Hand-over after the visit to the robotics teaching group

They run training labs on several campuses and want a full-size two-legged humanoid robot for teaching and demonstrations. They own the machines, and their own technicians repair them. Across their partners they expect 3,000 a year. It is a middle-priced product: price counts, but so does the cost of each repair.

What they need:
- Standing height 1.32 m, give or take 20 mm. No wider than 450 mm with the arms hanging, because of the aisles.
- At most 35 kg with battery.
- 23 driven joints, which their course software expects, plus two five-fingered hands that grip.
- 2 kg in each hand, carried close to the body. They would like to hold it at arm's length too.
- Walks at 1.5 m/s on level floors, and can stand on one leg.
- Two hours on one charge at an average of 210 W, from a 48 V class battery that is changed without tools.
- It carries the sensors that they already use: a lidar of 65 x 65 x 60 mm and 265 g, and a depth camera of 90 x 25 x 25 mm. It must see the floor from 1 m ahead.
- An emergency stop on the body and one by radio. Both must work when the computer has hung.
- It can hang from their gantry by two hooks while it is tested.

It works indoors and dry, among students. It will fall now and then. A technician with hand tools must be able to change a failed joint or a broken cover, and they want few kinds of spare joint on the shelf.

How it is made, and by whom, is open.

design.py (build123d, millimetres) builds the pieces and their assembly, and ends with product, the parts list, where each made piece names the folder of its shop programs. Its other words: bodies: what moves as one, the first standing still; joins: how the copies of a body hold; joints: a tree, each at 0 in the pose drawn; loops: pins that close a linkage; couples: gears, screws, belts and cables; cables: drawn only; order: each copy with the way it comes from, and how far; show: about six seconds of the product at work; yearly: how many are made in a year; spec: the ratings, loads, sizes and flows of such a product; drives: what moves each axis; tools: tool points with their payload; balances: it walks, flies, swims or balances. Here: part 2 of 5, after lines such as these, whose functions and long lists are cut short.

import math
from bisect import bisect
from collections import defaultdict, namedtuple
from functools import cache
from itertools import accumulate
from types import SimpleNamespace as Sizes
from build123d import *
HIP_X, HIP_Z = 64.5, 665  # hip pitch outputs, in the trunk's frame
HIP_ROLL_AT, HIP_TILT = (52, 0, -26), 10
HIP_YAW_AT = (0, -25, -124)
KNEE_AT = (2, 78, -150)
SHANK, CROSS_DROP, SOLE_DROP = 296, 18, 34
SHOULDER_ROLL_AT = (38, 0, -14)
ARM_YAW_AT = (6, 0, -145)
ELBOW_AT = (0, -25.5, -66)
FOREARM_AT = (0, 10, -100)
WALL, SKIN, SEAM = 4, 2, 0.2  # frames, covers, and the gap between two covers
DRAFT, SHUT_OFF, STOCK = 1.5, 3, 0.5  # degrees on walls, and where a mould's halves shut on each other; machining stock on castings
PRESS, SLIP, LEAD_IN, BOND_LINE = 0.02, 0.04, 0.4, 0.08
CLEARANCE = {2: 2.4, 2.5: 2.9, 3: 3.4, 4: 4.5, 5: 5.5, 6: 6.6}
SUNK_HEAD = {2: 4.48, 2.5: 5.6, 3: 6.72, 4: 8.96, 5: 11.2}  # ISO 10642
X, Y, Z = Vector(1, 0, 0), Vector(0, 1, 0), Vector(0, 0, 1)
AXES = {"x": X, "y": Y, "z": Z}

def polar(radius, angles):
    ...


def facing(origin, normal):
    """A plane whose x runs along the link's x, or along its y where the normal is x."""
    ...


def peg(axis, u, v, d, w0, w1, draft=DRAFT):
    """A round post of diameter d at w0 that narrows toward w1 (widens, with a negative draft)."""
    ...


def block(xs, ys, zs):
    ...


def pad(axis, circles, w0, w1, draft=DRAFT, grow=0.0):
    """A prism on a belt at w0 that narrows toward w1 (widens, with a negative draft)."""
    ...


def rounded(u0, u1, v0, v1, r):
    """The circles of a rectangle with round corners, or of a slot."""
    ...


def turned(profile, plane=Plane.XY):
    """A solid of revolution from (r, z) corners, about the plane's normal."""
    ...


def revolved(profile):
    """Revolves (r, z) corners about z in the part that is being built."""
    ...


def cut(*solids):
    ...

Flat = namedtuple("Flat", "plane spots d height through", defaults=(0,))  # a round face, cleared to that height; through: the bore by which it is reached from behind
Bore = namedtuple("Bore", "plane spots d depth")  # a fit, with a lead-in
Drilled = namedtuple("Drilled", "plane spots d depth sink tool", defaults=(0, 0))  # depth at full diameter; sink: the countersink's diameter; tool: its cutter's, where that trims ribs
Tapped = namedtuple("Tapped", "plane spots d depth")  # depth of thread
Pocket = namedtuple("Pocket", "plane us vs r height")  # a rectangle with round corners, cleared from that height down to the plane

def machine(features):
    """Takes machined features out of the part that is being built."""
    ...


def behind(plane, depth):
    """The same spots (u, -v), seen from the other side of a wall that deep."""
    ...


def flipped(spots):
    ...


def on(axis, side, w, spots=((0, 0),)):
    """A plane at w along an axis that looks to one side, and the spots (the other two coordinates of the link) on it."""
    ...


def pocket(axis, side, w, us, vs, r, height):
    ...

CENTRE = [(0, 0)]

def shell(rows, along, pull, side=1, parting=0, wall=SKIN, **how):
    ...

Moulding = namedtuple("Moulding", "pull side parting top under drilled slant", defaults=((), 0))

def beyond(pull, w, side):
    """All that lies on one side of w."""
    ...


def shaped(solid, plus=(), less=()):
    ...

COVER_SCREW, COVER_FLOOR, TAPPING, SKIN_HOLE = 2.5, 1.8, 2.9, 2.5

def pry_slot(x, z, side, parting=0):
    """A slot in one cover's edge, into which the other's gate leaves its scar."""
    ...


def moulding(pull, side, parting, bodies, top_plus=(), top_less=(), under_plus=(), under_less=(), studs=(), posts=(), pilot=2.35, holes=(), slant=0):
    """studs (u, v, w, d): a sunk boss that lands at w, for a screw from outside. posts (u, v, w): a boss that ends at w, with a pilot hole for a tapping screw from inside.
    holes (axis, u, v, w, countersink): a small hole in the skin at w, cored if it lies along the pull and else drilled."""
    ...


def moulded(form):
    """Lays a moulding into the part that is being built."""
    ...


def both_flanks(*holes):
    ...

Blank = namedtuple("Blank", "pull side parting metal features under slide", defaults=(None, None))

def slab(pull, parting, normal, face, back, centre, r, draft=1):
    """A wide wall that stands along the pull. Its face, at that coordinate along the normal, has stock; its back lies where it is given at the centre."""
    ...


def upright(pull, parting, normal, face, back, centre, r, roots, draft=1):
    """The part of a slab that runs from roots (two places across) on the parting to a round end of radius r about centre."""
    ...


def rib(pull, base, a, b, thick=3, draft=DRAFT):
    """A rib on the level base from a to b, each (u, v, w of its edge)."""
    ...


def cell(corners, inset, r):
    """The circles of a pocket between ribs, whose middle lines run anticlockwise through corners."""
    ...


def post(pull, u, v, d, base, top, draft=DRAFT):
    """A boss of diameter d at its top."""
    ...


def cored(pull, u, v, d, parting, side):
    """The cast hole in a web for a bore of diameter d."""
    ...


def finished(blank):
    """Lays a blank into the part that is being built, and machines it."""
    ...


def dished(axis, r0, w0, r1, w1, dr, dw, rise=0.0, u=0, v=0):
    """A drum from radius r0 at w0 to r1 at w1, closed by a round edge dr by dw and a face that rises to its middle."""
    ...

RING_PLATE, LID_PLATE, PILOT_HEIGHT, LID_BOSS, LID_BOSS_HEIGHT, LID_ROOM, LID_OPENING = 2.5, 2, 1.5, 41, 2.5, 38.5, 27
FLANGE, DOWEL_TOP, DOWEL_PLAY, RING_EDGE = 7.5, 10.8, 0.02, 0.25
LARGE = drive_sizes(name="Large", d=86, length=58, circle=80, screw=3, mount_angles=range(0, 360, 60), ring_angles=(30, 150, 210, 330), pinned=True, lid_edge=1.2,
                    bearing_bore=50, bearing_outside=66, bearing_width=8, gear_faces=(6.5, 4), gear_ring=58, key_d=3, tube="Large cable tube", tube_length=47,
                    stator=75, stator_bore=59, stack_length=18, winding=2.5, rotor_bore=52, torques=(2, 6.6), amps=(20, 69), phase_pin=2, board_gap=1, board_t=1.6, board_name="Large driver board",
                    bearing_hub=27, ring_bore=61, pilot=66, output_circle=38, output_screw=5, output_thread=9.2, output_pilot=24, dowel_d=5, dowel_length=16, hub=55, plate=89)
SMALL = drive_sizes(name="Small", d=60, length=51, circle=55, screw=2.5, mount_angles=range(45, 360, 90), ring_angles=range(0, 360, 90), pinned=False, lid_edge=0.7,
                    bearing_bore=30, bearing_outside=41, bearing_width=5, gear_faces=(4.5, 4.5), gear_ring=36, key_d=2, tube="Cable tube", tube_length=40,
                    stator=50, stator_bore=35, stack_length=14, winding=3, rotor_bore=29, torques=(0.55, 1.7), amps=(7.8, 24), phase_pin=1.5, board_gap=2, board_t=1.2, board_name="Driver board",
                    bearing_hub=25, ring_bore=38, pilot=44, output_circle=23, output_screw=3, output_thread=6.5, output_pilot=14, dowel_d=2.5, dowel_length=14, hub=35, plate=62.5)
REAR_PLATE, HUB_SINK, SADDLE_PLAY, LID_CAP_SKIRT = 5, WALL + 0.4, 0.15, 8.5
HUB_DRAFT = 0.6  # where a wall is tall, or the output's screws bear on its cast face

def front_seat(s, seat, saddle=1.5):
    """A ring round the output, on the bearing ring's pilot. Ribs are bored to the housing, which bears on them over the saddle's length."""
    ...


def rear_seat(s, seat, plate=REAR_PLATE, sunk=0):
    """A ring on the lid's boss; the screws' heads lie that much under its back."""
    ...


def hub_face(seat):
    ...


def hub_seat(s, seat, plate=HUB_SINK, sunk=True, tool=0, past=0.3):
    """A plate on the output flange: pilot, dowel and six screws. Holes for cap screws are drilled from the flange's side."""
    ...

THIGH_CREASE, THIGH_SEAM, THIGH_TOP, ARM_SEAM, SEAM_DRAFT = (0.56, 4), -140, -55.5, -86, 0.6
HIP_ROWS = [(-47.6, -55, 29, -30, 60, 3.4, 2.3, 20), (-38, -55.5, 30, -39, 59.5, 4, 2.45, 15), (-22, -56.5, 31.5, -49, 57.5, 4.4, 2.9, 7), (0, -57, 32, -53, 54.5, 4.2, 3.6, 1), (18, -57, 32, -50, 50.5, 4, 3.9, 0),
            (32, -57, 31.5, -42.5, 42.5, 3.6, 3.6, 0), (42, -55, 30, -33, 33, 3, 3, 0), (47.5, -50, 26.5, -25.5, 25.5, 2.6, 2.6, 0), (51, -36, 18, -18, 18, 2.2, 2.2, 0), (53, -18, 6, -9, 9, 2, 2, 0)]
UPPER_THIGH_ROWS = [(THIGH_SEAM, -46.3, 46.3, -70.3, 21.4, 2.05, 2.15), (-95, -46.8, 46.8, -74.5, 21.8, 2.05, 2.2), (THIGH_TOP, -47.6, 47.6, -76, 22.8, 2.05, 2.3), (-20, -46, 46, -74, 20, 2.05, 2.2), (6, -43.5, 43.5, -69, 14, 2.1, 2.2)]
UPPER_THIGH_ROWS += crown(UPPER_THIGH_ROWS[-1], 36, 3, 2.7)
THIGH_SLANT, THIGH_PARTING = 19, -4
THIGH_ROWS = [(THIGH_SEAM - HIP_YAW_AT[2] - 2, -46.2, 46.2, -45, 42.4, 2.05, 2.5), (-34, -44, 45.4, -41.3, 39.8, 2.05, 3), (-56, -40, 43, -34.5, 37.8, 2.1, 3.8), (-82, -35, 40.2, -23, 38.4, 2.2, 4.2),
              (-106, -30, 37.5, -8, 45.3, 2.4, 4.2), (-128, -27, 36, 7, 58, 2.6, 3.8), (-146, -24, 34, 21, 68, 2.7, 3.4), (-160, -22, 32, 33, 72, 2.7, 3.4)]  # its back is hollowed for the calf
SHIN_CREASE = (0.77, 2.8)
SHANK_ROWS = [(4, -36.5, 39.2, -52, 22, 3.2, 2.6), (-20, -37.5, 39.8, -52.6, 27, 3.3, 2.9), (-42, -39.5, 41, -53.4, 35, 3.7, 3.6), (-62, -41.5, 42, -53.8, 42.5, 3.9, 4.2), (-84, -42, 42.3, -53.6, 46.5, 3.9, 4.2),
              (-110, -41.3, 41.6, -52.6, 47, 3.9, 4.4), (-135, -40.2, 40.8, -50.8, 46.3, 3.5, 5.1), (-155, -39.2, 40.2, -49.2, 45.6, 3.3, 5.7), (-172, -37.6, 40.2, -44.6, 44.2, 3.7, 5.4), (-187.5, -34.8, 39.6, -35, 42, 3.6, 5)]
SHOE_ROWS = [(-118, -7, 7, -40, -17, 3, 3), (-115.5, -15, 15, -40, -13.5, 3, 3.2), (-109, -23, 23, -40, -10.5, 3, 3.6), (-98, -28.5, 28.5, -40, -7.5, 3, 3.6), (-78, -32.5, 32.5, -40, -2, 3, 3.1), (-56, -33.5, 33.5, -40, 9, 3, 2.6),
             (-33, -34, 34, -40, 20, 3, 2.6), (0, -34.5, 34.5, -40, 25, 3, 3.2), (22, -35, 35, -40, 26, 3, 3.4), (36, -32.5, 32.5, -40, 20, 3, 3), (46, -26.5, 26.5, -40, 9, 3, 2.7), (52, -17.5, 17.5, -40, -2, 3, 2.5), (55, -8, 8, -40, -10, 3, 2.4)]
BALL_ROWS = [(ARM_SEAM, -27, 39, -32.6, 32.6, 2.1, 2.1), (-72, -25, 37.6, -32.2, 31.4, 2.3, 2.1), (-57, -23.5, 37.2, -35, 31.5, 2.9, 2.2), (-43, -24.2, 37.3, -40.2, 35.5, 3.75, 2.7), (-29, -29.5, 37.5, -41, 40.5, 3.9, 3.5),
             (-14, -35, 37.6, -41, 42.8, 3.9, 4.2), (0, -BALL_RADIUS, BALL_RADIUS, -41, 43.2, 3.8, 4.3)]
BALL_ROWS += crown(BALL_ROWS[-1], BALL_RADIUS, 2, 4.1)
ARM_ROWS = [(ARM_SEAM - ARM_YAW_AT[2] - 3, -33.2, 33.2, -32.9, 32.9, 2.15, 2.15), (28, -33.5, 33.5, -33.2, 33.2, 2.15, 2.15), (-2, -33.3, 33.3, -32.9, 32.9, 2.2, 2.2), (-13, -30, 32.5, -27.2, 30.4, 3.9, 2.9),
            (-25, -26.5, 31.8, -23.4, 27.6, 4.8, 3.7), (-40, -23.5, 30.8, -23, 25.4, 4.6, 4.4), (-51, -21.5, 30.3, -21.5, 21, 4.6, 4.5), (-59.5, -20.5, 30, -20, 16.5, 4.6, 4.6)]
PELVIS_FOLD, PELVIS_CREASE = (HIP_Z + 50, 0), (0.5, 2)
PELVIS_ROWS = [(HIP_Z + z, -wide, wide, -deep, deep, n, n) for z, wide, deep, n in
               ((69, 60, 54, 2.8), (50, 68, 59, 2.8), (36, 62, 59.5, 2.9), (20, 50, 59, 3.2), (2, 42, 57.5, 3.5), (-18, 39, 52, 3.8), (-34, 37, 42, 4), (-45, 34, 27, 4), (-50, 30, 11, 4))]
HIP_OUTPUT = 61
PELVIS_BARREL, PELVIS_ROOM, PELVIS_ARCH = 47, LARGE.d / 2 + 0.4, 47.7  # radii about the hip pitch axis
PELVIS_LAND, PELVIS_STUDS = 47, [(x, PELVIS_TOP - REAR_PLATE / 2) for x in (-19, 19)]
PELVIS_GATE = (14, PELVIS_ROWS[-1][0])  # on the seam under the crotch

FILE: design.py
@cache
def pelvis_cover_form():
    """A shield that flares into a faceted belt over the hips' arches. Front and back are alike."""
    top = PELVIS_ROWS[0][0]
    dip = pad("y", [(0, top + 6, 10), (44, top + 4, 3), (44, top + 20, 3), (-44, top + 20, 3), (-44, top + 4, 3)], 2, -70, 1)
    return moulding("y", -1, 0, shell(PELVIS_ROWS, "z", "y", -1, closed=(True, False), step=6, fold=PELVIS_FOLD, crease=PELVIS_CREASE),
                    under_plus=[dip, pry_slot(-PELVIS_GATE[0], PELVIS_GATE[1], -1), *(peg("x", 0, HIP_Z + 2.5, 2 * PELVIS_ARCH, k * 20, k * 80, 0) for k in (1, -1))],
                    studs=[(u, v, -PELVIS_LAND, COVER_SCREW) for u, v in PELVIS_STUDS], holes=[*both_flanks((-12, HIP_Z + 57, 64.5)), *(("y", x, HIP_Z + 8, -54.2) for x in (-26, 26))])


def make_pelvis_cover():
    with BuildPart() as cover:
        moulded(pelvis_cover_form())
    return cover.part


# ================================================================ hip pitch link (origin on the roll axis, tilted with it)
HIP_HUB_AT = tuple((Rot(HIP_TILT, 0, 0) * Pos(HIP_OUTPUT - HIP_X - HIP_ROLL_AT[0], 0, -HIP_ROLL_AT[2])).position)
HIP_HUB, HIP_ROLL_SEAT = facing(HIP_HUB_AT, X), facing((0, -34, 0), -Y)
# A gusset over the roll drive, and two that run between the rows of the output's screws
HIP_RIB_PITCH = LARGE.output_circle / 2 * math.sin(math.radians(60))
HIP_RIBS = [((-46, 44, -19), (-5, 43.5, -30), 4), *(((-46, z, -14), (-22, z, -24), 3.8) for k in (1, -1) for z in [HIP_HUB_AT[2] + k * HIP_RIB_PITCH / 2])]
HIP_CRADLE = [(5.5, 3.5, 1), (-42, 5, 1), (-42, -46, 1), (-24, -21, 10)]  # from the side: the wall runs on round the underside of the roll drive, down to the ring


def corner_blank(s, hub, seat, outline, hub_radius, ribs, flare=0.5, bevel=None, cradle=None):
    """The link between a pitch drive and the roll drive that it carries: a ring, and a wall on the pitch output."""
    parting, face, (_, y, z) = seat.origin.Y - RING_PLATE - WALL, hub.origin.X + FLANGE, hub.origin
    wall = upright("y", parting, "x", face, face + WALL, (y, z), hub_radius, (z - hub_radius - flare, z + hub_radius + 0.5))
    plus, less = [wall, *(rib("y", parting + 1, *r) for r in ribs)], [cored("y", 0, 0, s.pilot, parting, 1), *[bevel] * bool(bevel)]
    if cradle:
        plus.append(pad("y", outline, parting, y + hub_radius) & pad("x", cradle, face - WALL, 0, 0))
        less.append(peg("y", 0, 0, s.d + 0.6, parting + WALL + STOCK, y + hub_radius, -1))
    metal = shaped(pad("y", outline, parting, parting + WALL + STOCK), plus, less)
    return Blank("y", 1, parting, metal, [Pocket(hub_face(hub), (-70, 70), (-65, 65), 25, 4), *hub_seat(s, hub), *front_seat(s, seat)], bevel)


@cache
def hip_bracket_blank():
    """Its upper front edge slopes away under the hood."""
    slope = pad("x", [(-45, 44.2, 1), (-16, 54.4, 1), (-16, 70, 1), (-45, 70, 1)], -70, 10, 0) & pad("y", rounded(-57, -8, 35, 62, 3), -42, -10, 4)
    outline = [(0, 0, LARGE.d / 2 + 3), (-45, 41.5, 5), (-45, -12, 5), (-20, -21, 18.5)]
    return corner_blank(LARGE, HIP_HUB, HIP_ROLL_SEAT, outline, 25.5, HIP_RIBS, flare=14, bevel=slope, cradle=HIP_CRADLE)


def make_hip_bracket():
    with BuildPart() as bracket:
        finished(hip_bracket_blank())
    return bracket.part


def lid_spots(s, picks):
    return [s.mounts[k] for k in picks]


HIP_LID = HIP_ROLL_SEAT.origin.Y - LARGE.lid
HIP_HOOD_STUDS = [(u, v, HIP_LID, LARGE.screw) for u, v in lid_spots(LARGE, (1, 5))]
HOOD_PARTING, HOOD_FRONT = -6, -41
HOOD_GATES = {-1: (-10, -52), 1: (10, -52)}  # of the band and the hood, on the seam underneath
HIP_DISC_D, HIP_DISC_RISE = 46, 1


def hip_skin(side):
    """A disc stands out of its dome."""
    top, under = shell(HIP_ROWS, "x", "y", side, HOOD_PARTING, closed=(False, True), step=5, seams=SEAM_DRAFT)
    return shaped(top, [top.moved(Pos(HIP_DISC_RISE, 0)) & peg("x", HOOD_PARTING, 0, HIP_DISC_D + 4, 44, 60, 20)]), under


@cache
def hip_hood_form():
    """The back of the closed hood round the roll drive and its bracket."""
    return moulding("y", 1, HOOD_PARTING, hip_skin(1), under_plus=[pry_slot(*HOOD_GATES[-1], 1, HOOD_PARTING)], studs=HIP_HOOD_STUDS)


def make_hip_hood():
    with BuildPart() as hood:
        moulded(hip_hood_form())
    return hood.part


@cache
def hip_band_form():
    """The hood's front, which is bonded to its back. It ends behind the thigh's shield."""
    top, under = hip_skin(-1)
    return moulding("y", -1, HOOD_PARTING - 2 * BOND_LINE, (top, under), top_less=[beyond("y", HOOD_FRONT, -1)], under_plus=[pry_slot(*HOOD_GATES[1], -1, HOOD_PARTING)], under_less=[beyond("y", HOOD_FRONT - 1, -1)])


def make_hip_band():
    with BuildPart() as band:
        moulded(hip_band_form())
    return band.part


# ================================================================ upper thigh (origin on the roll axis)
HIP_YAW_SEAT = facing(HIP_YAW_AT, -Z)
CABLE_HOLE, CABLE_BUSH = 9, (7.5, 4)  # the bush's bore and length


def yoke_blank(s, hub, seat, normal, hub_radius, roots, outline, cable, lands, ribs=(), more=(), thick=WALL, draft=1):
    """A link that hangs on an output by a wall, and carries the next drive under a ring. lands: (axis, side, w, spots, spot_face) of the covers' screws."""
    face_z = seat.origin.Z - s.lid
    parting, face, out, across = face_z - STOCK, hub_face(hub).origin.dot(AXES[normal]), hub.z_dir.dot(AXES[normal]), "xy".replace(normal, "")
    wall = upright("z", parting, normal, face, face + out * thick, (0, 0), hub_radius, roots, draft)
    flank = slab("z", parting, normal, face, face + out * thick, (0, 0), hub_radius, draft) & beyond(across, 0, -1) & beyond("z", 0, -1)  # the wall narrows toward its root, under a slide
    lugs = [pad("z", rounded(*(wide + deep if axis == "y" else deep + wide), 1.5), face_z + LUG_RISE + 3, face_z + 1, -DRAFT)
            for axis, side, w, spots, spot_face in lands if spot_face for wide, deep in [([spots[0][0] - 3, spots[1][0] + 3], sorted((w + side * STOCK, w - side * 6)))]]
    core = peg("z", seat.origin.X, seat.origin.Y, LID_BOSS - 1, parting - 0.5, parting + 6.5, 3)
    metal = shaped(pad("z", outline, parting, face_z + REAR_PLATE), [wall, *lugs, *(rib("z", parting, *r) for r in ribs)], [core])
    features = [Pocket(seat.offset(s.lid), (-75, 75), (-75, 75), 25, 4), *rear_seat(s, seat), Flat(hub_face(hub), CENTRE, -2 * (face_z + LUG_RISE + 3.7), 3), *hub_seat(s, hub, thick + 0.4, tool=10 * (s is SMALL)),
                Drilled(*on(normal, out, face + out * (thick + 2.6), [cable]), CABLE_HOLE, thick + 4.6), *more]
    for axis, side, w, spots, spot_face in lands:
        features += [Flat(*on(axis, side, w, spots), 11, 9)] * spot_face + [Tapped(*on(axis, side, w, spots), COVER_SCREW, 7)]
    return Blank("z", 1, parting, metal, features, core, (-AXES[across], flank) if roots[0] > -hub_radius else None)


LUG_RISE = 4.6  # of a cover screw above the lid that the ring lies on
YOKE_RING = HIP_YAW_AT[2] - LARGE.lid + LUG_RISE
YOKE_FACE = hub_face(HIP_ROLL_SEAT).origin.Y
YOKE_CABLE, YOKE_LAND, YOKE_STUDS = (0, -53), 15, [(x, YOKE_RING) for x in (-7, 7)]
YOKE_WALL, YOKE_POSTS = 6, [(x, -54) for x in (-18, 18)]
YOKE_POST_LAND = YOKE_FACE - YOKE_WALL - 0.6


@cache
def thigh_yoke_blank():
    holes = [Flat(*on("y", 1, YOKE_FACE, YOKE_POSTS), 15, 3), Drilled(*on("y", -1, YOKE_POST_LAND, YOKE_POSTS), 3.2, YOKE_WALL + 1.5)]
    ribs = [r for k in (1, -1) for r in (((k * 7.5, -46, -22.5), (k * 7.5, -64, -36)), ((k * 27, -42.5, 8), (k * 27, -55, -4), 3.6, 0.6), ((k * 27, -54, -3), (k * 26, -58, -16), 3.9, 0.6))]
    return yoke_blank(LARGE, HIP_ROLL_SEAT, HIP_YAW_SEAT, "y", 27, (-32.2, 32.2), [(*HIP_YAW_AT[:2], LARGE.plate / 2), (-0.5, -63.6, 6), (0.5, -63.6, 6)], YOKE_CABLE, [("y", 1, YOKE_LAND, YOKE_STUDS, True)], ribs, holes, YOKE_WALL, HUB_DRAFT)


def make_thigh_yoke():
    with BuildPart() as yoke:
        finished(thigh_yoke_blank())
    return yoke.part


WINDOW_STRAP = Sizes(half=8, z=(-122, -69.5), thick=2.6, holes=(-82, -110), ribs=5.6)


def thigh_windows():
    mid = HIP_YAW_AT[1]
    return [pad("x", [(mid, -113, 14), (mid + 11, -70, 6), (mid, -68.5, 7), (mid - 11, -70, 6)], k * 25, k * 60, 0) for k in (1, -1)]


@cache
def thigh_front_form():
    mid = HIP_YAW_AT[1]
    hood_room = pad("y", rounded(-80, 80, THIGH_TOP - 0.5, 80, 5), mid + 2, YOKE_FACE - 0.3, 3)
    return moulding("y", -1, mid, shell(UPPER_THIGH_ROWS, "z", "y", -1, mid, closed=(False, True), crease=THIGH_CREASE), under_plus=[hood_room, *thigh_windows()],
                    posts=[(u, v, YOKE_POST_LAND) for u, v in YOKE_POSTS], pilot=2.6, holes=both_flanks((-40, -133, 43.5)))


def make_thigh_front():
    with BuildPart() as cover:
        moulded(thigh_front_form())
    return cover.part


@cache
def thigh_back_form():
    mid = HIP_YAW_AT[1]
    return moulding("y", 1, mid + SEAM, shell(UPPER_THIGH_ROWS[:3], "z", "y", 1, mid, seams=SEAM_DRAFT), under_plus=thigh_windows(), studs=[(u, v, YOKE_LAND, COVER_SCREW) for u, v in YOKE_STUDS],
                    holes=both_flanks((-14, -134, 44.4)))


def make_thigh_back():
    with BuildPart() as cover:
        moulded(thigh_back_form())
    return cover.part


@cache
def window_strap_form():
    """A ribbed strap that is bonded to the yaw drive in each of the thigh's windows, and cools it. x = 0 is the drive's axis."""
    s, r, (low, high) = WINDOW_STRAP, LARGE.d / 2 + BOND_LINE, WINDOW_STRAP.z
    parting = r - 1.5
    ribs = [pad("x", rounded(k * s.ribs - 1.2, k * s.ribs + 1.2, low + 6, high - 5, 1.2), r, r + s.thick + 0.8, 5) for k in (1, -1)]
    holes = [peg("x", 0, z, 4.6, parting - 1, r + s.thick + 1, 3) for z in s.holes]
    return Moulding("x", 1, parting, shaped(pad("x", rounded(-s.half, s.half, low, high, 5), parting - 0.5, r + s.thick - 0.6, 3), ribs),
                    shaped(peg("z", 0, 0, 2 * r, low - 3, high + 3, 0) & block((parting - 1.5, 60), (-20, 20), (low - 5, high + 5)), holes))


def make_window_strap():
    with BuildPart() as strap:
        moulded(window_strap_form())
    return strap.part


# ================================================================ lower thigh (origin on the yaw output)
KNEE_OUTPUT = 19.5  # from the knee's origin
DRUM_SEAMS, DRUM_STEP = (9, -5), 0.15  # two lines round the knee's and the elbow's drum
THIGH_HUB, KNEE_SEAT = Plane((0, 0, 0), Y, -Z), facing(Vector(KNEE_AT) + X * KNEE_OUTPUT, X)
# front, back: where the ribs meet the walls' middle lines; ends: the last cell's corners in the drum; edge: the x of their edges; rib: their thickness at the root; wire: the angle at which the loom crosses the drum
THIGH = Sizes(s=LARGE, hub=THIGH_HUB, seat=KNEE_SEAT, band=47.2, cap=47.9, hub_radius=27, hub_wall=6, edge=-12, rib=4.2, wire=142,
              outline=[(-26, -12, 4), (-24.5, -40, 4), (-3, -74, 8), (41.5, -141, 8), (49, -125, 4), (37, -88, -9), (26, -12, 4)],
              front=[(-27.7, -2), (-26.4, -41), (-8.2, -76), (16.3, -112)], back=[(27.9, -2), (26.9, -57), (26.2, -91)], ends=[(45.5, -155), (58, -135)])
THIGH_STUDS = [(x, -46, 28.2, COVER_SCREW) for x in (-3, 16)]
THIGH_POSTS = [(x, z, THIGH_PARTING + 1.2 - z * math.tan(math.radians(THIGH_SLANT))) for x, z in ((-27, -36), (34, -36), (-22.5, -88))]  # screws from the back cover draw the front one on


def thigh_cells():
    """Ribs zigzag between the two walls, so that the channel doesn't twist."""
    path = [p for pair in zip(THIGH.front[1:], THIGH.back[1:] + [None]) for p in pair if p]
    corners = [[THIGH.front[0], *path[:2], THIGH.back[0]], *(path[k:k + 3][::1 if k % 2 else -1] for k in range(len(path) - 2)), [THIGH.back[-1], THIGH.front[-1], *THIGH.ends]]
    return [cell(c, THIGH.rib / 2, 2) for c in corners]


def limb_blank(limb, cells, ways, features):
    """A channel that hangs under an output by a wall, and ends in the drum that holds the next drive. ways: (outline, floor) of what passes through the drum's wall."""
    s, (x, y, z) = limb.s, limb.seat.origin
    parting, face, mouth = x + RING_PLATE + WALL, hub_face(limb.hub).origin.Z, x + s.lid + LID_CAP_SKIRT + 0.5
    floor = parting - WALL - STOCK
    wall = upright("x", parting, "z", face, face - limb.hub_wall, (0, 0), limb.hub_radius, (-limb.hub_radius - 1, limb.hub_radius + 1), HUB_DRAFT)
    channel = shaped(pad("x", limb.outline, parting, limb.edge, 0.7), less=[pad("x", c, floor, limb.edge - 1, -1) for c in cells])
    drum = [peg("x", y, z, 2 * (limb.band - k * DRUM_STEP), parting, end, 0.6) for k, end in enumerate((*DRUM_SEAMS, mouth))]
    metal = shaped(channel, [wall, *drum], [peg("x", y, z, s.d + 1, floor - 0.2, mouth - 1, -1), *(pad("x", way, w, mouth - 1, -2) for way, w in ways), cored("x", y, z, s.pilot, parting, -1)])
    return Blank("x", -1, parting, metal, [Pocket(hub_face(limb.hub), (-65, 65), (-65, 65), 25, 4), *hub_seat(s, limb.hub, limb.hub_wall + 0.4, False), *front_seat(s, limb.seat), *features])


def back_lands(studs):
    land = on("y", 1, studs[0][2], studs)
    return [Flat(*land, 11, 4), Tapped(*land, COVER_SCREW, 5.5)]


@cache
def thigh_frame_blank():
    notch = [(KNEE_AT[1] + u, KNEE_AT[2] + v, 3.6) for r in (LARGE.d / 2 - 2, THIGH.band + 1) for u, v in polar(r, [THIGH.wire])]
    return limb_blank(THIGH, thigh_cells(), [(notch, THIGH.edge + 6)], back_lands(THIGH_STUDS))


def make_thigh_frame():
    with BuildPart() as frame:
        finished(thigh_frame_blank())
    return frame.part


def lower_thigh_skin(side):
    return shell(THIGH_ROWS, "z", "y", side, THIGH_PARTING, crease=THIGH_CREASE, step=7, seams=SEAM_DRAFT, slant=THIGH_SLANT)


def knee_room():
    return peg("x", *KNEE_AT[1:], 2 * THIGH.cap, -50, 50, 0)


@cache
def lower_thigh_front_form():
    """One flat face between two creases runs down to the knee's drum."""
    return moulding("y", -1, THIGH_PARTING, lower_thigh_skin(-1), under_plus=[knee_room()], posts=THIGH_POSTS, pilot=2.6, holes=[("y", -16, -25, -42), ("x", 17, -112, 34.5), ("x", 17, -112, -26.7)], slant=THIGH_SLANT)


def make_lower_thigh_front():
    with BuildPart() as cover:
        moulded(lower_thigh_front_form())
    return cover.part


@cache
def lower_thigh_back_form():
    return moulding("y", 1, THIGH_PARTING + SEAM, lower_thigh_skin(1), top_less=[knee_room(), beyond("z", KNEE_AT[2] + 8, -1)], studs=THIGH_STUDS + [(*post, TAPPING) for post in THIGH_POSTS],
                    holes=[("x", 20, -25, 43.8), ("x", 14, -25, -44.6), ("x", 35, -96, 37.9)], slant=THIGH_SLANT)


def make_lower_thigh_back():
    with BuildPart() as cover:
        moulded(lower_thigh_back_form())
    return cover.part


def lid_cap_studs(s):
    return [(u, v, 0, s.screw) for u, v in lid_spots(s, (0, len(s.mounts) // 2))]


def lid_cap_form(s, radius):
    """The black cap over a drive's lid, which lies at z = 0; the wires pass under it. A cone rises to its disc."""
    top = shaped(dished("z", radius, -LID_CAP_SKIRT - 0.5, radius - 0.3, 1.5, 5, 4.6), [peg("z", 0, 0, 2 * radius - 12, 5.9, 9.2, 72), peg("z", 0, 0, 1.08 * radius, 8, 9.8, 20)])
    under = shaped(dished("z", radius - 1.7, -LID_CAP_SKIRT - 1.5, radius - 2, 1.5, 3.3, 3), [peg("z", 0, 0, 2 * radius - 12, 4.3, 7.4, 72)])
    return moulding("z", 1, -LID_CAP_SKIRT, (top, under), studs=lid_cap_studs(s))


@cache
def inner_knee_cap_form():
    return lid_cap_form(LARGE, THIGH.band)


def make_inner_knee_cap():
    with BuildPart() as cap:
        moulded(inner_knee_cap_form())
    return cap.part


# ================================================================ shank (origin on the knee)
SHANK_HUB = facing((KNEE_OUTPUT, 0, 0), X)
ANKLE_DRIVE_Y, ANKLE_OUTPUT, STRUT_TOP = -11, 19, -185
UPPER_ANKLE_SEAT, LOWER_ANKLE_SEAT = facing((ANKLE_OUTPUT, ANKLE_DRIVE_Y, -82), X), facing((-ANKLE_OUTPUT, ANKLE_DRIVE_Y, -148), -X)
KNEE_PLATE = 6.5
SHANK_BACK = KNEE_OUTPUT + FLANGE + KNEE_PLATE
STRUT_SCREWS = [(x, y) for x in (-8, 8) for y in (-7, 2.5)]
KNEE_CAP_STUDS = [(*p, SHANK_BACK, COVER_SCREW) for p in polar(34, (55, 195))]
SHANK_RIDGES = [([(-28.3, -15.2, 3), (-26.5, -28, 3), (-15, -50, 3), (-13, -50, 3), (-10.2, -26.7, 3)], 2.2), (rounded(-31.3, -17, -52, -20, 3), 1.5), ([(5, -26.5, 3), (0.3, -50, 3), (11, -50, 3), (14.4, -25.4, 3)], 2)]  # the wires lie between them
DOUBLER = 1.7  # by which the plate is thicker under the lower drive
SHANK_SADDLES = [(-32.8, -64, -41, 3, 5), (9.5, -62, -49, 3, 4.4), (-32.6, -130, -100, 3, 3.5), (8, -128, -102, 3, 4), (-22, STRUT_TOP + 3, -173, 6, 4.4), (13.2, STRUT_TOP + 3, -165, 6, 3.8)]  # y, from z, to z, x of the edge, thickness
SHANK_SPINE = [(-43.2, -50.5, 1.5), (-42.8, -152, 1.5), (-37.5, -169, 2), (-23.5, -182, 2), (-22, -177.5, 2), (-32.6, -164, -2), (-37.6, -150, -2), (-37.6, -126, -2), (-33.5, -121.5, 2), (-33.5, -118.5, 2), (-38.5, -113, -2), (-42.6, -50.5, 1.5)]
SHIN_STUDS = [(9, -54, -44.35, COVER_SCREW), (0, STRUT_TOP + 2.6, -14, COVER_SCREW)]
CALF_STUDS = [(28.2, -50.6, 12, COVER_SCREW), (0, STRUT_TOP + 2.6, 14, COVER_SCREW)]


@cache
def shank_frame_blank():
    """A plate on the knee's output. It steps in for the upper ankle drive, whose crank turns in the step, and ends in a foot for the strut. A spine runs down its front, and both drives bear on saddles."""
    s, parting, (_, y, upper), lower = SMALL, SHANK_BACK, UPPER_ANKLE_SEAT.origin, LOWER_ANKLE_SEAT.origin.Z
    ring_face, inner = ANKLE_OUTPUT + RING_PLATE, SHANK_BACK - WALL - STOCK
    plates = [pad("x", [(0, 0, 27), (-32.8, -8.8, 4.4), (-31.5, -50, 4), (11, -50, 4), (24.5, -12, 5), (19.5, 27.9, 4.4)], parting, parting - KNEE_PLATE - STOCK),
              pad("x", [(y - 17, -116, 4), (y - 19.7, -127, 4), (y - 19.5, -167.5, 4), (-22.5, STRUT_TOP + 2, 4), (13, STRUT_TOP + 2, 4), (22, -165, 4), (24.5, -134, 4), (12, -116, 4)], parting, inner)]
    step = pad("x", rounded(y - 28, 13, upper - 35.3, upper + 34.3, 4), parting, ring_face - STOCK, 1)
    ring_plate = pad("x", [(y, upper, s.plate / 2), (y - 30, upper + 31, 3), (y - 30, upper - 32, 3)], ring_face + WALL, ring_face - STOCK, 1)
    spine = pad("x", SHANK_SPINE, parting, 4.6, 1)
    boss = pad("x", rounded(-43.9, -33, SHIN_STUDS[0][1] - 2.75, SHIN_STUDS[0][1] + 2.75, 2.75), 4.5, ring_face + 1, -1)
    foot = upright("x", parting, "z", STRUT_TOP, STRUT_TOP + 5, (0, 0), 15, (-26, 15.5))
    behind_spine = [(-72, -192, 3), (-24, -192, 3), (y - 19, -167.5, -4), (y - 26, upper + 35, 3), (-72, upper + 35, 3)]
    hollow = shaped(pad("x", rounded(-70, 50, upper - 29.2, upper + 28.2, 3), parting + 1, ring_face + WALL, 3.2), [pad("x", behind_spine, parting + 1, ring_face + WALL, 3.2, 0.2)])
    ridges = [pad("x", outline, parting - 1, parting + rise, 3) for outline, rise in SHANK_RIDGES]
    doubler = shaped(pad("x", [(-24.8, -116, 4), (-24.3, -146, 4), (-17.5, -177, 3), (11, -177, 3), (19, -162, 3), (21.5, -135, 4), (11, -116, 4)], parting - 1, parting + DOUBLER, 3), less=[cored("x", y, lower, LID_BOSS, parting, 1)])
    saddles = [rib("x", parting, (v, bottom, w), (v, top, w - 0.1), thick) for v, bottom, top, w, thick in SHANK_SADDLES]
    metal = shaped(plates[0], [step, plates[1], ring_plate, spine, foot, doubler, boss, *ridges, *saddles], [hollow, cored("x", y, upper, s.pilot, ring_face + WALL, -1), cored("x", y, lower, LID_BOSS, parting, -1), cored("x", 0, 0, LARGE.output_pilot, parting, -1)])
    features = [Flat(hub_face(SHANK_HUB), CENTRE, 2 * THIGH.band + 1, 1), *hub_seat(LARGE, SHANK_HUB, KNEE_PLATE, past=1), *front_seat(s, UPPER_ANKLE_SEAT, 20),
                Flat(LOWER_ANKLE_SEAT.offset(s.lid), CENTRE, s.d + SADDLE_PLAY, 28), *rear_seat(s, LOWER_ANKLE_SEAT, WALL + DOUBLER, DOUBLER), Tapped(*on("x", 1, parting, KNEE_CAP_STUDS), COVER_SCREW, KNEE_PLATE + 1),
                pocket("x", 1, 27, (-58, -35.5), (-180, -124), 5.5, 8),  # the spine's edge gives way to the shin's taper
                pocket("z", -1, STRUT_TOP, (-50, 65), (-60, 50), 25, 4), Drilled(*on("z", 1, STRUT_TOP + 5.2, STRUT_SCREWS), CLEARANCE[4], 5.5, SUNK_HEAD[4]), Bore(*on("z", -1, STRUT_TOP), 4, 6)]
    for side, stud in [(-1, s) for s in SHIN_STUDS] + [(1, s) for s in CALF_STUDS]:
        features += [Flat(*on("y", side, stud[2], [stud]), 11, 18)] * (stud != SHIN_STUDS[0]) + [Tapped(*on("y", side, stud[2], [stud]), COVER_SCREW, 6)]
    return Blank("x", -1, parting, metal, features, hollow)


def make_shank_frame():
    with BuildPart() as frame:
        finished(shank_frame_blank())
    return frame.part


CHEEK_RADIUS, CHEEK_DISC, CALF_SEAM = 41.3, 52, 0.5


@cache
def outer_knee_cap_form():
    """The knee's cheek, whose face lies flush with the shin's and the calf's flanks."""
    r, parting = CHEEK_RADIUS, SHANK_BACK - WALL
    top = shaped(dished("x", r, parting - 0.5, r - 0.15, parting + 6.4, 3, 2.4, 1.6), [dished("x", CHEEK_DISC / 2, parting + 8, CHEEK_DISC / 2 - 0.5, parting + 9.9, 0.6, 0.5, 1)])
    under = dished("x", r - 1.7, parting - 1.5, r - 1.85, parting + 5.6, 2, 1.4, 1.8)
    return moulding("x", 1, parting, (top, under), under_plus=[pad("x", [(-41, -68, 2), (22, -68, 2), (26, -27, 2), (-41, -7, 2)], parting - 1.2, parting + 6.6, 4)], studs=KNEE_CAP_STUDS)


def make_outer_knee_cap():
    with BuildPart() as cap:
        moulded(outer_knee_cap_form())
    return cap.part


def shank_cover_form(side, studs, holes):
    """It clears the knee's drum, and closes in round the cheek."""
    notch, drum, cheek = [pad("y", rounded(-16, 18, -14, 19, 8), -30, -60, 3)] * (side < 0), THIGH.cap + 0.3, CHEEK_RADIUS + 0.3
    knee = turned([(0, -50), (drum, -50), (drum, 27), (cheek, 30), (cheek, 50), (0, 50)], facing((0, 0, 0), X))
    return moulding("y", side, CALF_SEAM * (side > 0), shell(SHANK_ROWS, "z", "y", side, step=8, crease=SHIN_CREASE, seams=SEAM_DRAFT), under_plus=[knee, *notch], studs=studs, holes=holes)


@cache
def shin_cover_form():
    return shank_cover_form(-1, SHIN_STUDS, [("x", -17, -178, 39.1), ("x", -6, -176, 39.8, 4.5), ("x", -6, -176, -36.5, 4.5)])


def make_shin_cover():
    with BuildPart() as cover:
        moulded(shin_cover_form())
    return cover.part


@cache
def calf_cover_form():
    return shank_cover_form(1, CALF_STUDS, [("x", 20, -60, -40.2, 4.5)])


def make_calf_cover():
    with BuildPart() as cover:
        moulded(calf_cover_form())
    return cover.part


# ================================================================ ankle
FORK_GAP, FORK_WIDTH, FORK_RADIUS, ANKLE_PIN, ANKLE_PIN_LENGTH = 30, 46, 18, 8, 45
BUSH = Sizes(bore=8.04, outside=10, length=7.5, flange=15, lip=1)
STRUT_SIDE, STRUT_PLATE_T, STRUT_PLATE_SCREWS = 16.5, 4, [(-1, -200), (0, -259)]

STRUT_FLANK = [(-9, -SHANK + 18, 3), (8, -SHANK + 18, 3), (14, STRUT_TOP + 4, 3), (-22, STRUT_TOP + 4, 3)]  # it is deepest under the shank's frame
FORGE_DRAFT = 3


@cache
def ankle_strut_blank():
    """An H-section beam that ends in the ankle's fork."""
    beam, top = rounded(-STRUT_SIDE - 2.2, STRUT_SIDE + 2.2, -SHANK + 20, STRUT_TOP + 1.6, 3), FORK_WIDTH / 2
    cheek = [(0, FORK_GAP / 2 - 1.8), (FORK_RADIUS, FORK_GAP / 2 - 0.8), (FORK_RADIUS, top - 2.5), (FORK_RADIUS - 2.5, top - 0.5), (0, top + 0.5)]
    cheeks = [turned(cheek, facing((0, 0, -SHANK), X * k)) for k in (1, -1)]
    webs = [pad("y", [(k * 17.5, -SHANK + 4, 3.2), (k * 17.5, -SHANK + 22, 3.2), (k * 11, -SHANK + 26, 3.2)][::k], 0, j * 9, FORGE_DRAFT) for k in (1, -1) for j in (1, -1)]
    halves = [pad("y", beam, 0, j * 28, FORGE_DRAFT) & pad("x", STRUT_FLANK, -30, 30, 0) for j in (1, -1)]
    hollows = [pad("y", rounded(-half, half, z0, z1, 3.5), j * deep, j * 2.5, 5) for half, z0, z1 in ((11.5, -219, -201), (11, -243, -224), (10.5, -266, -248)) for j, deep in ((1, 18), (-1, 25))]
    features = [pocket("z", 1, STRUT_TOP, (-45, 45), (-45, 45), 25, 2), *(pocket("z", 1, STRUT_TOP - 2.2, (-8, 8), (k * 13.4, k * 34), 3, 3) for k in (1, -1)), Tapped(*on("z", 1, STRUT_TOP, STRUT_SCREWS), 4, 9), Bore(*on("z", 1, STRUT_TOP), 4 - PRESS, 5),
                Bore(*on("x", 1, top, [(0, -SHANK)]), ANKLE_PIN - PRESS, FORK_WIDTH + 1)]
    for k in (1, -1):
        features += [pocket("y", k, -k * 0.5, (-FORK_GAP / 2, FORK_GAP / 2), (-SHANK - 26, -SHANK + 20), 5.5, 20),
                     pocket("x", k, k * STRUT_SIDE, (-32, 26), (-SHANK + 26, -176), 5.5, 5), Tapped(*on("x", k, k * STRUT_SIDE, STRUT_PLATE_SCREWS), 3, 6), Flat(*on("x", k, k * (top - 0.5), [(0, -SHANK)]), 24, 2)]
    return Blank("y", 1, 0, shaped(halves[0], [halves[1], *cheeks, *webs], hollows), features)


def make_ankle_strut():
    with BuildPart() as strut:
        finished(ankle_strut_blank())
    return strut.part


STRUT_PLATE = [(0, -259, 10), (12.5, -188, 2), (-16, -188, 2)]


def make_strut_plate():
    with BuildPart() as plate:
        add(pad("z", STRUT_PLATE, 0, STRUT_PLATE_T, 0))
        machine(strut_plate_features())
    return plate.part


def strut_plate_features():
    """Countersunk from both faces, so that one plate serves either flank."""
    top = Plane.XY.offset(STRUT_PLATE_T)
    return [Drilled(face, spots, CLEARANCE[3], STRUT_PLATE_T + 0.3, SUNK_HEAD[3]) for face, spots in ((top, STRUT_PLATE_SCREWS), (behind(top, STRUT_PLATE_T), flipped(STRUT_PLATE_SCREWS)))]


CROSS_HALF = FORK_GAP / 2 - BUSH.lip - 0.05


@cache
def ankle_cross_blank():
    """Origin on the pitch axis; the roll axis crosses below it."""
    end, r = CROSS_HALF + 1, 8
    roof = [pad("x", rounded(-end - 0.8, end + 0.8, -CROSS_DROP - 2 * r, 0, 2), 0, k * 2 * r, 5) for k in (1, -1)]
    roll = peg("y", 0, -CROSS_DROP, 2 * r, -end - 2, end + 2, 0) & shaped(roof[0], roof[1:])
    halves = [solid for k in (1, -1) for solid in (peg("x", 0, 0, 2 * r + 2, 0, k * end, 5), pad("x", [(0, -CROSS_DROP + 1, 7), (0, -2, 6.5)], 0, k * 5, 5))]
    features = [Flat(*on(axis, k, k * CROSS_HALF, [spot]), 19, 2.5) for axis, spot in (("x", (0, 0)), ("y", (0, -CROSS_DROP))) for k in (1, -1)]
    bores = [Bore(*on(axis, 1, CROSS_HALF, [spot]), BUSH.outside, 2 * CROSS_HALF + 1) for axis, spot in (("x", (0, 0)), ("y", (0, -CROSS_DROP)))]
    return Blank("x", 1, 0, shaped(roll, halves), features + bores)


def make_ankle_cross():
    with BuildPart() as cross:
        finished(ankle_cross_blank())
    return cross.part


def make_ankle_bush():
    with BuildPart() as bush:
        r, out, flange = BUSH.bore / 2, (BUSH.outside + PRESS) / 2, BUSH.flange / 2
        revolved([(r, BUSH.lip), (r, BUSH.lip - BUSH.length), (out, BUSH.lip - BUSH.length), (out, 0), (flange, 0), (flange, BUSH.lip)])
    return bush.part


def make_pin(d, length):
    with BuildPart() as pin:
        Cylinder(d / 2, length, align=(Align.CENTER, Align.CENTER, Align.MIN))
        chamfer(pin.edges().filter_by(GeomType.CIRCLE), 0.08 * d)
    return pin.part


# Two cranks and two rods move the foot: together in pitch, against each other in roll. Each axis has its whole range wherever the other stands.
# The rods are locked in their ends with thread locker.
CRANK, CRANK_T, BALL_X, SPACER = 43, 5, 21, 1.5
FOOT_BALL = (30, CROSS_DROP + 6)  # behind and above the roll axis
ROD_END = Sizes(bore=5, ball=11.1, width=8, eye=16, eye_width=4.5, length=27, thread=11, neck=9)  # it tilts 22 degrees; the ankle asks for 18
ROD_LENGTHS, ROD_D, ROD_THREAD = {"Long": 211, "Short": 142}, 6, 9
CRANK_OUTLINE = [(0, 0, SMALL.hub / 2), (CRANK, 0, 5)]


def crank_features():
    return [*hub_seat(SMALL, Plane.XY.offset(-FLANGE), CRANK_T), Tapped(Plane.XY.offset(CRANK_T), [(CRANK, 0)], ROD_END.bore, CRANK_T + 1.6)]


def make_ankle_crank():
    with BuildPart() as crank:
        add(pad("z", CRANK_OUTLINE, 0, CRANK_T, 0))
        machine(crank_features())
    return crank.part


def rod_profile(name):
    """z = 0 is the upper ball's centre."""
    top, bottom, r, t = -ROD_END.length, ROD_END.length - ROD_LENGTHS[name], ROD_D / 2, ROD_END.bore / 2
    end = lambda z, k: [(0, z + k * ROD_THREAD), (t - 0.6, z + k * ROD_THREAD), (t, z + k * (ROD_THREAD - 0.6)), (t, z + k * 2), (t - 0.6, z + k * 2), (t - 0.6, z), (r, z)]
    return end(top, 1) + end(bottom, -1)[::-1]


def make_ankle_rod(name):
    with BuildPart() as rod:
        revolved(rod_profile(name))
    return rod.part


def make_rod_end_body():
    e = ROD_END
    with BuildPart() as eye:
        Cylinder(e.eye / 2, e.eye_width, rotation=(0, 90, 0))
        revolved([(0, -6.5), (2.1, -6.5), (e.neck / 2, -13), (e.neck / 2, -e.length), (e.bore / 2, -e.length), (e.bore / 2, e.thread - e.length), (0, e.thread - e.length)])
        Sphere(e.ball / 2 + 0.06, rotation=(0, 90, 0), mode=Mode.SUBTRACT)
    return eye.part


def make_rod_end_ball():
    e = ROD_END
    with BuildPart() as ball:
        Sphere(e.ball / 2)
        Box(e.eye, e.eye, e.width, mode=Mode.INTERSECT)
        Cylinder(e.bore / 2 + 0.01, e.eye, mode=Mode.SUBTRACT)
    return ball.part


# ================================================================ foot (origin on the roll axis)
SOLE_T, SHOE_BASE, HEEL_RIM = 5, -25, -15
SOLE_OUTLINE = [(2, -91.5, 25.5), (-70, -50, 103), (8, 28.5, 26), (-8, 28.5, 26), (70, -50, 103), (-2, -91.5, 25.5)]
SOLE_PADS = {"Sole": [(2, -91.5, 25), (26.6, -64, 4), (28.3, -36, 4), (-28.3, -36, 4), (-26.6, -64, 4), (-2, -91.5, 25)], "Heel pad": [(29, 8, 4), (8, 28.5, 25.5), (-8, 28.5, 25.5), (-29, 8, 4)]}  # the arch lies between them
SHOE_POSTS = [(x * k, y) for x, y in ((14, -86), (20, -48)) for k in (1, -1)]
BALL_WALL = BALL_X - ROD_END.width / 2 - SPACER


@cache
def foot_plate_blank():
    bottom, gap = SOLE_T - SOLE_DROP, FORK_GAP / 2
    plate = pad("z", SOLE_OUTLINE, bottom, SHOE_BASE, FORGE_DRAFT)
    heel = [(23, -26, 9.8), (8, 28.5, 25.3), (-8, 28.5, 25.3), (-23, -26, 9.8)]
    rim = shaped(pad("z", heel, SHOE_BASE - 1, HEEL_RIM - 0.2, FORGE_DRAFT), less=[pad("z", heel, SHOE_BASE - 2, HEEL_RIM, -FORGE_DRAFT, -4.4)])
    lug = lambda y0, y1, half, top: pad("z", rounded(-half, half, y0, y1, 2.5), top, SHOE_BASE - 1, -FORGE_DRAFT)
    towers = [lug(-21.5, -gap + 0.3, 7, 8), lug(gap - 0.3, 27, 7, 8), lug(FOOT_BALL[0] - 4, FOOT_BALL[0] + 4, BALL_WALL + 0.3, FOOT_BALL[1] + 4.5)]
    slope = pad("x", [(-110, -40, 1), (-10, -40, 1), (-10, -6, 1), (-110, -20, 1)], -30, 30, 0)
    keels = [pad("z", [(k * 7.5, -96, 2.5), (k * 6.6, -20, 2.5)], -4, SHOE_BASE - 1, -FORGE_DRAFT) & slope for k in (1, -1)]
    features = [pocket("z", 1, -10, (-16, 16), (-gap, gap), 5.5, 19), Bore(*on("y", 1, 35.7), ANKLE_PIN - PRESS, 58.8), Drilled(*on("z", 1, SHOE_BASE + SEAM, SHOE_POSTS), 3.2, WALL + 0.5)]
    for k in (1, -1):
        features += [Flat(*on("x", k, k * BALL_WALL, [FOOT_BALL]), 22, 2), Tapped(*on("x", k, k * BALL_WALL, [FOOT_BALL]), ROD_END.bore, 11)]
    lands = [post("z", u, v, 7, SHOE_BASE - 1, SHOE_BASE + SEAM, FORGE_DRAFT) for u, v in SHOE_POSTS]
    return Blank("z", 1, bottom, shaped(plate, [rim, *towers, *keels, *lands]), features)


def make_foot_plate():
    with BuildPart() as plate:
        finished(foot_plate_blank())
    return plate.part


SOLE_HOLE = 7


def sole_holes(name):
    return SHOE_POSTS * (name == "Sole")


def make_sole(name):
    with BuildPart() as sole:
        add(pad("z", SOLE_PADS[name], 0, SOLE_T, 0))
        for u, v in sole_holes(name):
            cut(peg("z", u, v, SOLE_HOLE, -1, SOLE_T + 1, 0))
    return sole.part


@cache
def shoe_form():
    low = SHOE_BASE - 2
    opening = pad("z", rounded(-26, 26, -21, 35.5, 10), low + 14, 45, -17)
    scallop = pad("x", [(0, CROSS_DROP - 1, FORK_RADIUS + 3), (23, 48, 3), (-27, 48, 3)], -50, 50, 0)
    heel_step = pad("x", [(-45, low - 3, 3), (80, low - 3, 3), (80, HEEL_RIM - 3, 3), (-31, HEEL_RIM - 3, 3)], -50, 50, 0)
    heel_top = block((-50, 50), (10, 70), (4, 50))
    window = pad("z", rounded(-5, 5, -46, -38, 1.5), low + 20, 45, -4)
    return moulding("z", 1, SHOE_BASE + SEAM, shell(SHOE_ROWS, "y", "z", 1, SHOE_BASE, closed=(True, True), step=6), top_less=[opening, scallop, heel_top, window], under_plus=[heel_step],
                    posts=[(u, v, SHOE_BASE + SEAM) for u, v in SHOE_POSTS], holes=both_flanks((-44, -12, 32.4), (-40, -4, 30.5), (30, -8, 33)))


def make_shoe():
    with BuildPart() as shoe:
        moulded(shoe_form())
    return shoe.part


# ================================================================ shoulder pitch link (origin on the roll axis, tilted with the pitch axis)
SHOULDER_OUTPUT = -4.5  # along the pitch axis, from the shoulder's origin
SHOULDER_HUB, SHOULDER_ROLL_SEAT = facing(X * SHOULDER_OUTPUT - Vector(SHOULDER_ROLL_AT), X), facing((0, -22, 0), -Y)
SHOULDER_LID = SHOULDER_ROLL_SEAT.origin.Y - SMALL.lid
SHOULDER_HOOD_STUDS = [(u, v, SHOULDER_LID, SMALL.screw) for u, v in lid_spots(SMALL, (0, 2))]
SHOULDER_NECK, SHOULDER_WIRE = 21, 150  # the y at which the hood's neck ends; the angle at which the wires cross the roll drive


@cache
def shoulder_bracket_blank():
    return corner_blank(SMALL, SHOULDER_HUB, SHOULDER_ROLL_SEAT, [(0, 0, SMALL.plate / 2), (-32.5, 29, 5), (-32.5, -1, 5)], SMALL.hub / 2, [((-32, 30, 0), (-10, 30.5, -19), 2.4), ((-32, 22.6, -13), (-23, 22.6, -15), 2.4)])


def make_shoulder_bracket():
    with BuildPart() as bracket:
        finished(shoulder_bracket_blank())
    return bracket.part


@cache
def shoulder_hood_form():
    start, r, wall = SHOULDER_ROLL_SEAT.origin.Y - 1.5, 33.1, 1.7
    neck = [(0, 0, r - 0.1), (-12, 9, 26), (-46, 30.4, 5), (-46, -5, 5)]
    top = shaped(dished("y", r, start - 0.5, r - 0.6, SHOULDER_LID - 1, 6, 7.5, 0.3), [neck_solid(neck, start - 0.5, SHOULDER_NECK, 0)])
    under = shaped(dished("y", r - wall, start - 1.5, r - 0.6 - wall, SHOULDER_LID - 1, 4.3, 5.8, 0.3), [neck_solid(neck, start - 1.5, SHOULDER_NECK - wall, -wall)])
    mouth = pad("y", rounded(-70, -37.4, -40, 60, 3), start - 2, 40, 0.75)
    wire_slot = pad("y", [(*p, 4) for p in polar(17, [SHOULDER_WIRE]) + polar(31.5, [SHOULDER_WIRE])], SHOULDER_NECK - 4, 40, 1)
    return moulding("y", 1, start, (top, under), under_plus=[mouth, wire_slot], studs=SHOULDER_HOOD_STUDS)


def neck_solid(circles, w0, w1, grow):
    return pad("y", [(u, v, r - 0.4 * (k == 0)) for k, (u, v, r) in enumerate(circles)], w0, w1, 0.9, grow)


def make_shoulder_hood():
    with BuildPart() as hood:
        moulded(shoulder_hood_form())
    return hood.part


@cache
def shoulder_ring_form():
    """A cap on the shoulder pitch drive, which closes the chest's socket round its output. z = 0 is the output face."""
    r, face, skirt = SMALL.d / 2 + BOND_LINE, RING_PLATE + BOND_LINE, -9
    top = dished("z", r + 1.9, skirt - 0.5, r + 1.7, face - 0.6, 2, 2)
    under = shaped(dished("z", r + 0.47, skirt - 1.5, r + 0.23, face - 0.8, 0.8, 0.8), [peg("z", 0, 0, SMALL.pilot + 0.8, face - 1, face + 3, 3)])
    return Moulding("z", 1, skirt, top, under)


def make_shoulder_ring():
    with BuildPart() as cap:
        moulded(shoulder_ring_form())
    return cap.part


# ================================================================ shoulder roll link (origin on the roll axis)
# The yaw drive hangs under this link's neck, inside the upper arm. The neck is open toward the armpit, so that the pitch link with all that it turns passes into it.
ARM_YAW_SEAT = facing(ARM_YAW_AT, -Z)
BALL_FACE, SHELF = hub_face(SHOULDER_ROLL_SEAT).origin.Y, ARM_YAW_AT[2] - SMALL.lid
BALL_CABLE = (4.1, -37)
BALL_STUDS = {-1: [(*p, BALL_FACE - WALL - 0.4, COVER_SCREW) for p in polar(15, (30, 150))],  # under the disc
              1: [(ARM_YAW_AT[0] + x, ARM_SEAM + 5.5, 25, COVER_SCREW) for x in (-4.6, 4.6)]}
BALL_POSTS = [(28, -47, 0)]
DISC_D, DISC_RECESS, DISC_WINDOW = 40, 0.5, 33
YOKE_SWELL, YOKE_RECESS = -4, ((-10, 10), (-14, 5))  # the strap thickens from here down, round a recess for the two lower screws
# From the side: the hub's plate, a step inward, the shelf for the yaw drive, and a lug for the back cover
YOKE_SIDE = [(-30, 20, 1.4), (-32.6, 20, 1.4), (-35.4, YOKE_SWELL, -1.5), (-34.8, YOKE_SWELL - 5, 2), (-33.5, -39, 2.5), (-29.8, -61, -4), (-27.6, SHELF + 6.8, -1.6), (-28.8, SHELF + 3.4, 1.6), (-28.8, SHELF + 0.6, 1.6),
             (28.8, SHELF + 0.6, 1.6), (28.8, SHELF + 3.4, 1.6),
             (27.8, SHELF + 6.8, -1.6), (24, ARM_SEAM + 8.5, 2), (20.4, ARM_SEAM + 8.5, 2), (16.4, SHELF + 7.2, -2), (-16.5, SHELF + 7.7, -2.5), (-23, -57, 4), (-25.6, -41.5, -3)]


@cache
def shoulder_yoke_blank():
    """A cranked strap from the roll output down to a round shelf."""
    s, parting, hub = SMALL, ARM_YAW_AT[0], SHOULDER_ROLL_SEAT
    strap = pad("y", [(0, 0, s.hub / 2), (-3, SHELF + 1, 3), (15, SHELF + 1, 3), (21, -38, 3), (parting, 3.5, 14.5)], -40, 0, 0)
    roof = [pad("x", rounded(-40, 40, SHELF - 5, SHELF + REAR_PLATE + 0.3, 1), parting, parting + k * 33, 0.8) for k in (1, -1)]
    shelf, lug = peg("z", parting, 0, s.d, SHELF - 2, SHELF + REAR_PLATE + 1, 0) & shaped(roof[0], roof[1:]), pad("y", rounded(parting - 9, parting + 9, SHELF + 1, ARM_SEAM + 14, 2), 14, 28, 0)
    sides = shaped(pad("x", YOKE_SIDE, parting, parting + 32, 0.7), [pad("x", YOKE_SIDE, parting, parting - 32, 0.7)])
    metal = sides & shaped(shaped(strap, less=[block((-30, 40), (-45, -26.8), (SHELF - 5, SHELF + 12))]), [shelf, lug])
    outside = BALL_FACE - WALL - 0.4
    features = [Pocket(ARM_YAW_SEAT.offset(s.lid), (-60, 60), (-60, 60), 25, 3), *rear_seat(s, ARM_YAW_SEAT), pocket("y", 1, BALL_FACE, (-45, 45), (-41, 40), 10.5, 2.5), *hub_seat(s, hub, tool=10),
                pocket("y", -1, outside, (-30, 30), (YOKE_SWELL, 30), 5.5, 3), pocket("y", -1, outside, *YOKE_RECESS, 4, 3),
                pocket("y", -1, outside, (BALL_CABLE[0] - 4, BALL_CABLE[0] + 4), (BALL_CABLE[1], -8), 3, 3), Drilled(*on("y", -1, outside - 2.5, [BALL_CABLE]), CABLE_HOLE, 8),
                Tapped(*on("y", -1, outside, BALL_STUDS[-1]), COVER_SCREW, 5.5), *back_lands(BALL_STUDS[1])]
    return Blank("x", 1, parting, metal, features)


def make_shoulder_yoke():
    with BuildPart() as yoke:
        finished(shoulder_yoke_blank())
    return yoke.part


def disc_seat(axis, side, face):
    """The recess for a disc, taken from the top; and the window under it, through which the output's screws are reached."""
    floor = face - side * DISC_RECESS
    return peg(axis, 0, 0, DISC_D + 0.3, floor, floor + side * 5, -2), peg(axis, 0, 0, DISC_WINDOW, floor - side * 6, floor + side, 2)


BALL_FACES = {-1: BALL_ROWS[6][3], 1: BALL_ROWS[6][4]}
BALL_HOLES = {-1: [("x", -6, -40, 37.1), ("y", -8, -79, -29.5)], 1: [("x", 5, -79, 37.3)]}


def ball_form(side):
    recess, window = disc_seat("y", side, BALL_FACES[side])
    front, rear = BALL_FACE + 0.2, SHOULDER_NECK + 1.5
    gap = pad("x", [(front + 9, -12, 9), (0, -14.4, 7), (rear - 8.5, -12, 8), (rear + 1, 60, 1), (front - 1, 60, 1)], -70, 70, 0).rotate(Axis.Y, -13)
    armpit = pad("x", [(front + 2.1, 0, 2), (front + 4.1, -41, 4), (-21.6, -58, -3), (-13.6, ARM_SEAM - 6, 2), (13.6, ARM_SEAM - 6, 2), (21.6, -59, -3), (rear - 4.6, -46, 4), (rear - 2.6, 0, 2)], -70, 0, 0)
    drum = peg("y", 0, 0, 2 * 34.3, -side * 2, side * 22, 1)
    fastening = dict(studs=BALL_STUDS[side] + [(*post, TAPPING) for post in BALL_POSTS]) if side > 0 else dict(studs=BALL_STUDS[side], posts=BALL_POSTS, pilot=2.6)
    return moulding("y", side, SEAM * (side > 0), shell(BALL_ROWS, "z", "y", side, closed=(False, True), step=5), top_less=[recess], under_plus=[window, gap, armpit, drum], holes=BALL_HOLES[side], **fastening)


@cache
def shoulder_front_form():
    return ball_form(-1)


def make_shoulder_front():
    with BuildPart() as cover:
        moulded(shoulder_front_form())
    return cover.part


@cache
def shoulder_back_form():
    return ball_form(1)


def make_shoulder_back():
    with BuildPart() as cover:
        moulded(shoulder_back_form())
    return cover.part


@cache
def joint_disc_form():
    r = DISC_D / 2
    return Moulding("z", 1, 0, dished("z", r, -0.5, r - 0.03, 0.6, 0.8, 0.6, 0.7), peg("z", 0, 0, DISC_WINDOW - 2, -1.5, 0.2, 20))


def make_joint_disc():
    with BuildPart() as disc:
        moulded(joint_disc_form())
    return disc.part


# ================================================================ upper arm (origin on the yaw output)
ELBOW_OUTPUT = 19
ARM = Sizes(s=SMALL, hub=facing((0, 0, 0), -Z), seat=facing(Vector(ELBOW_AT) + X * ELBOW_OUTPUT, X), band=33.8, cap=34.6, hub_radius=SMALL.hub / 2, hub_wall=4, edge=-8, wire=62,
            outline=[(-15.5, -10.5, 3), (-13.6, -40, 3), (2.5, -62, 3), (14.5, -40, 4), (16, -10.5, 3)],
            room=[(-13, -7, 2), (-10, -43, 2), (-1, -50, 2), (12.5, -37, 2), (13.4, -7, 2)])  # it opens into the drum, where the key for the output's screws has room
ARM_STUDS, ARM_POSTS = [(x, -24, 18.2, COVER_SCREW) for x in (0, 14)], [(-19.8, -16, 0), (-16.5, -27, 0)]


@cache
def arm_frame_blank():
    way = [(-11, -31, 2), (-10, -43, 2), (-1, -50, 2), (9, -40.5, 2)]
    return limb_blank(ARM, [ARM.room], [(way, ELBOW_OUTPUT - 4)], back_lands(ARM_STUDS))


def make_arm_frame():
    with BuildPart() as frame:
        finished(arm_frame_blank())
    return frame.part


def arm_skin(side):
    """A smooth tube round the yaw drive."""
    return shell(ARM_ROWS, "z", "y", side, step=7, seams=SEAM_DRAFT)


def elbow_room():
    return peg("x", *ELBOW_AT[1:], 2 * ARM.cap, -50, 50, 0)


@cache
def arm_front_form():
    return moulding("y", -1, 0, arm_skin(-1), top_less=[elbow_room()], posts=ARM_POSTS, pilot=2.6, holes=[("x", -10, ARM_ROWS[0][0] - 5, 31.7)])


def make_arm_front():
    with BuildPart() as cover:
        moulded(arm_front_form())
    return cover.part


@cache
def arm_back_form():
    return moulding("y", 1, SEAM, arm_skin(1), under_plus=[elbow_room()], studs=ARM_STUDS + [(*post, TAPPING) for post in ARM_POSTS])


def make_arm_back():
    with BuildPart() as cover:
        moulded(arm_back_form())
    return cover.part


@cache
def inner_elbow_cap_form():
    return lid_cap_form(SMALL, ARM.band)


def make_inner_elbow_cap():
    with BuildPart() as cap:
        moulded(inner_elbow_cap_form())
    return cap.part


# ================================================================ elbow link (origin on the elbow)
ELBOW_RING, NECK_DROP = -44.5, 24  # the underside of the bracket's ring; the forearm's drive hangs that much lower, on a slim neck
ELBOW_HUB, ELBOW_SEAT = facing((ELBOW_OUTPUT, 0, 0), X), facing((0, FOREARM_AT[1], ELBOW_RING + SMALL.lid), -Z)
FOREARM_SEAT = ELBOW_SEAT.offset(NECK_DROP)
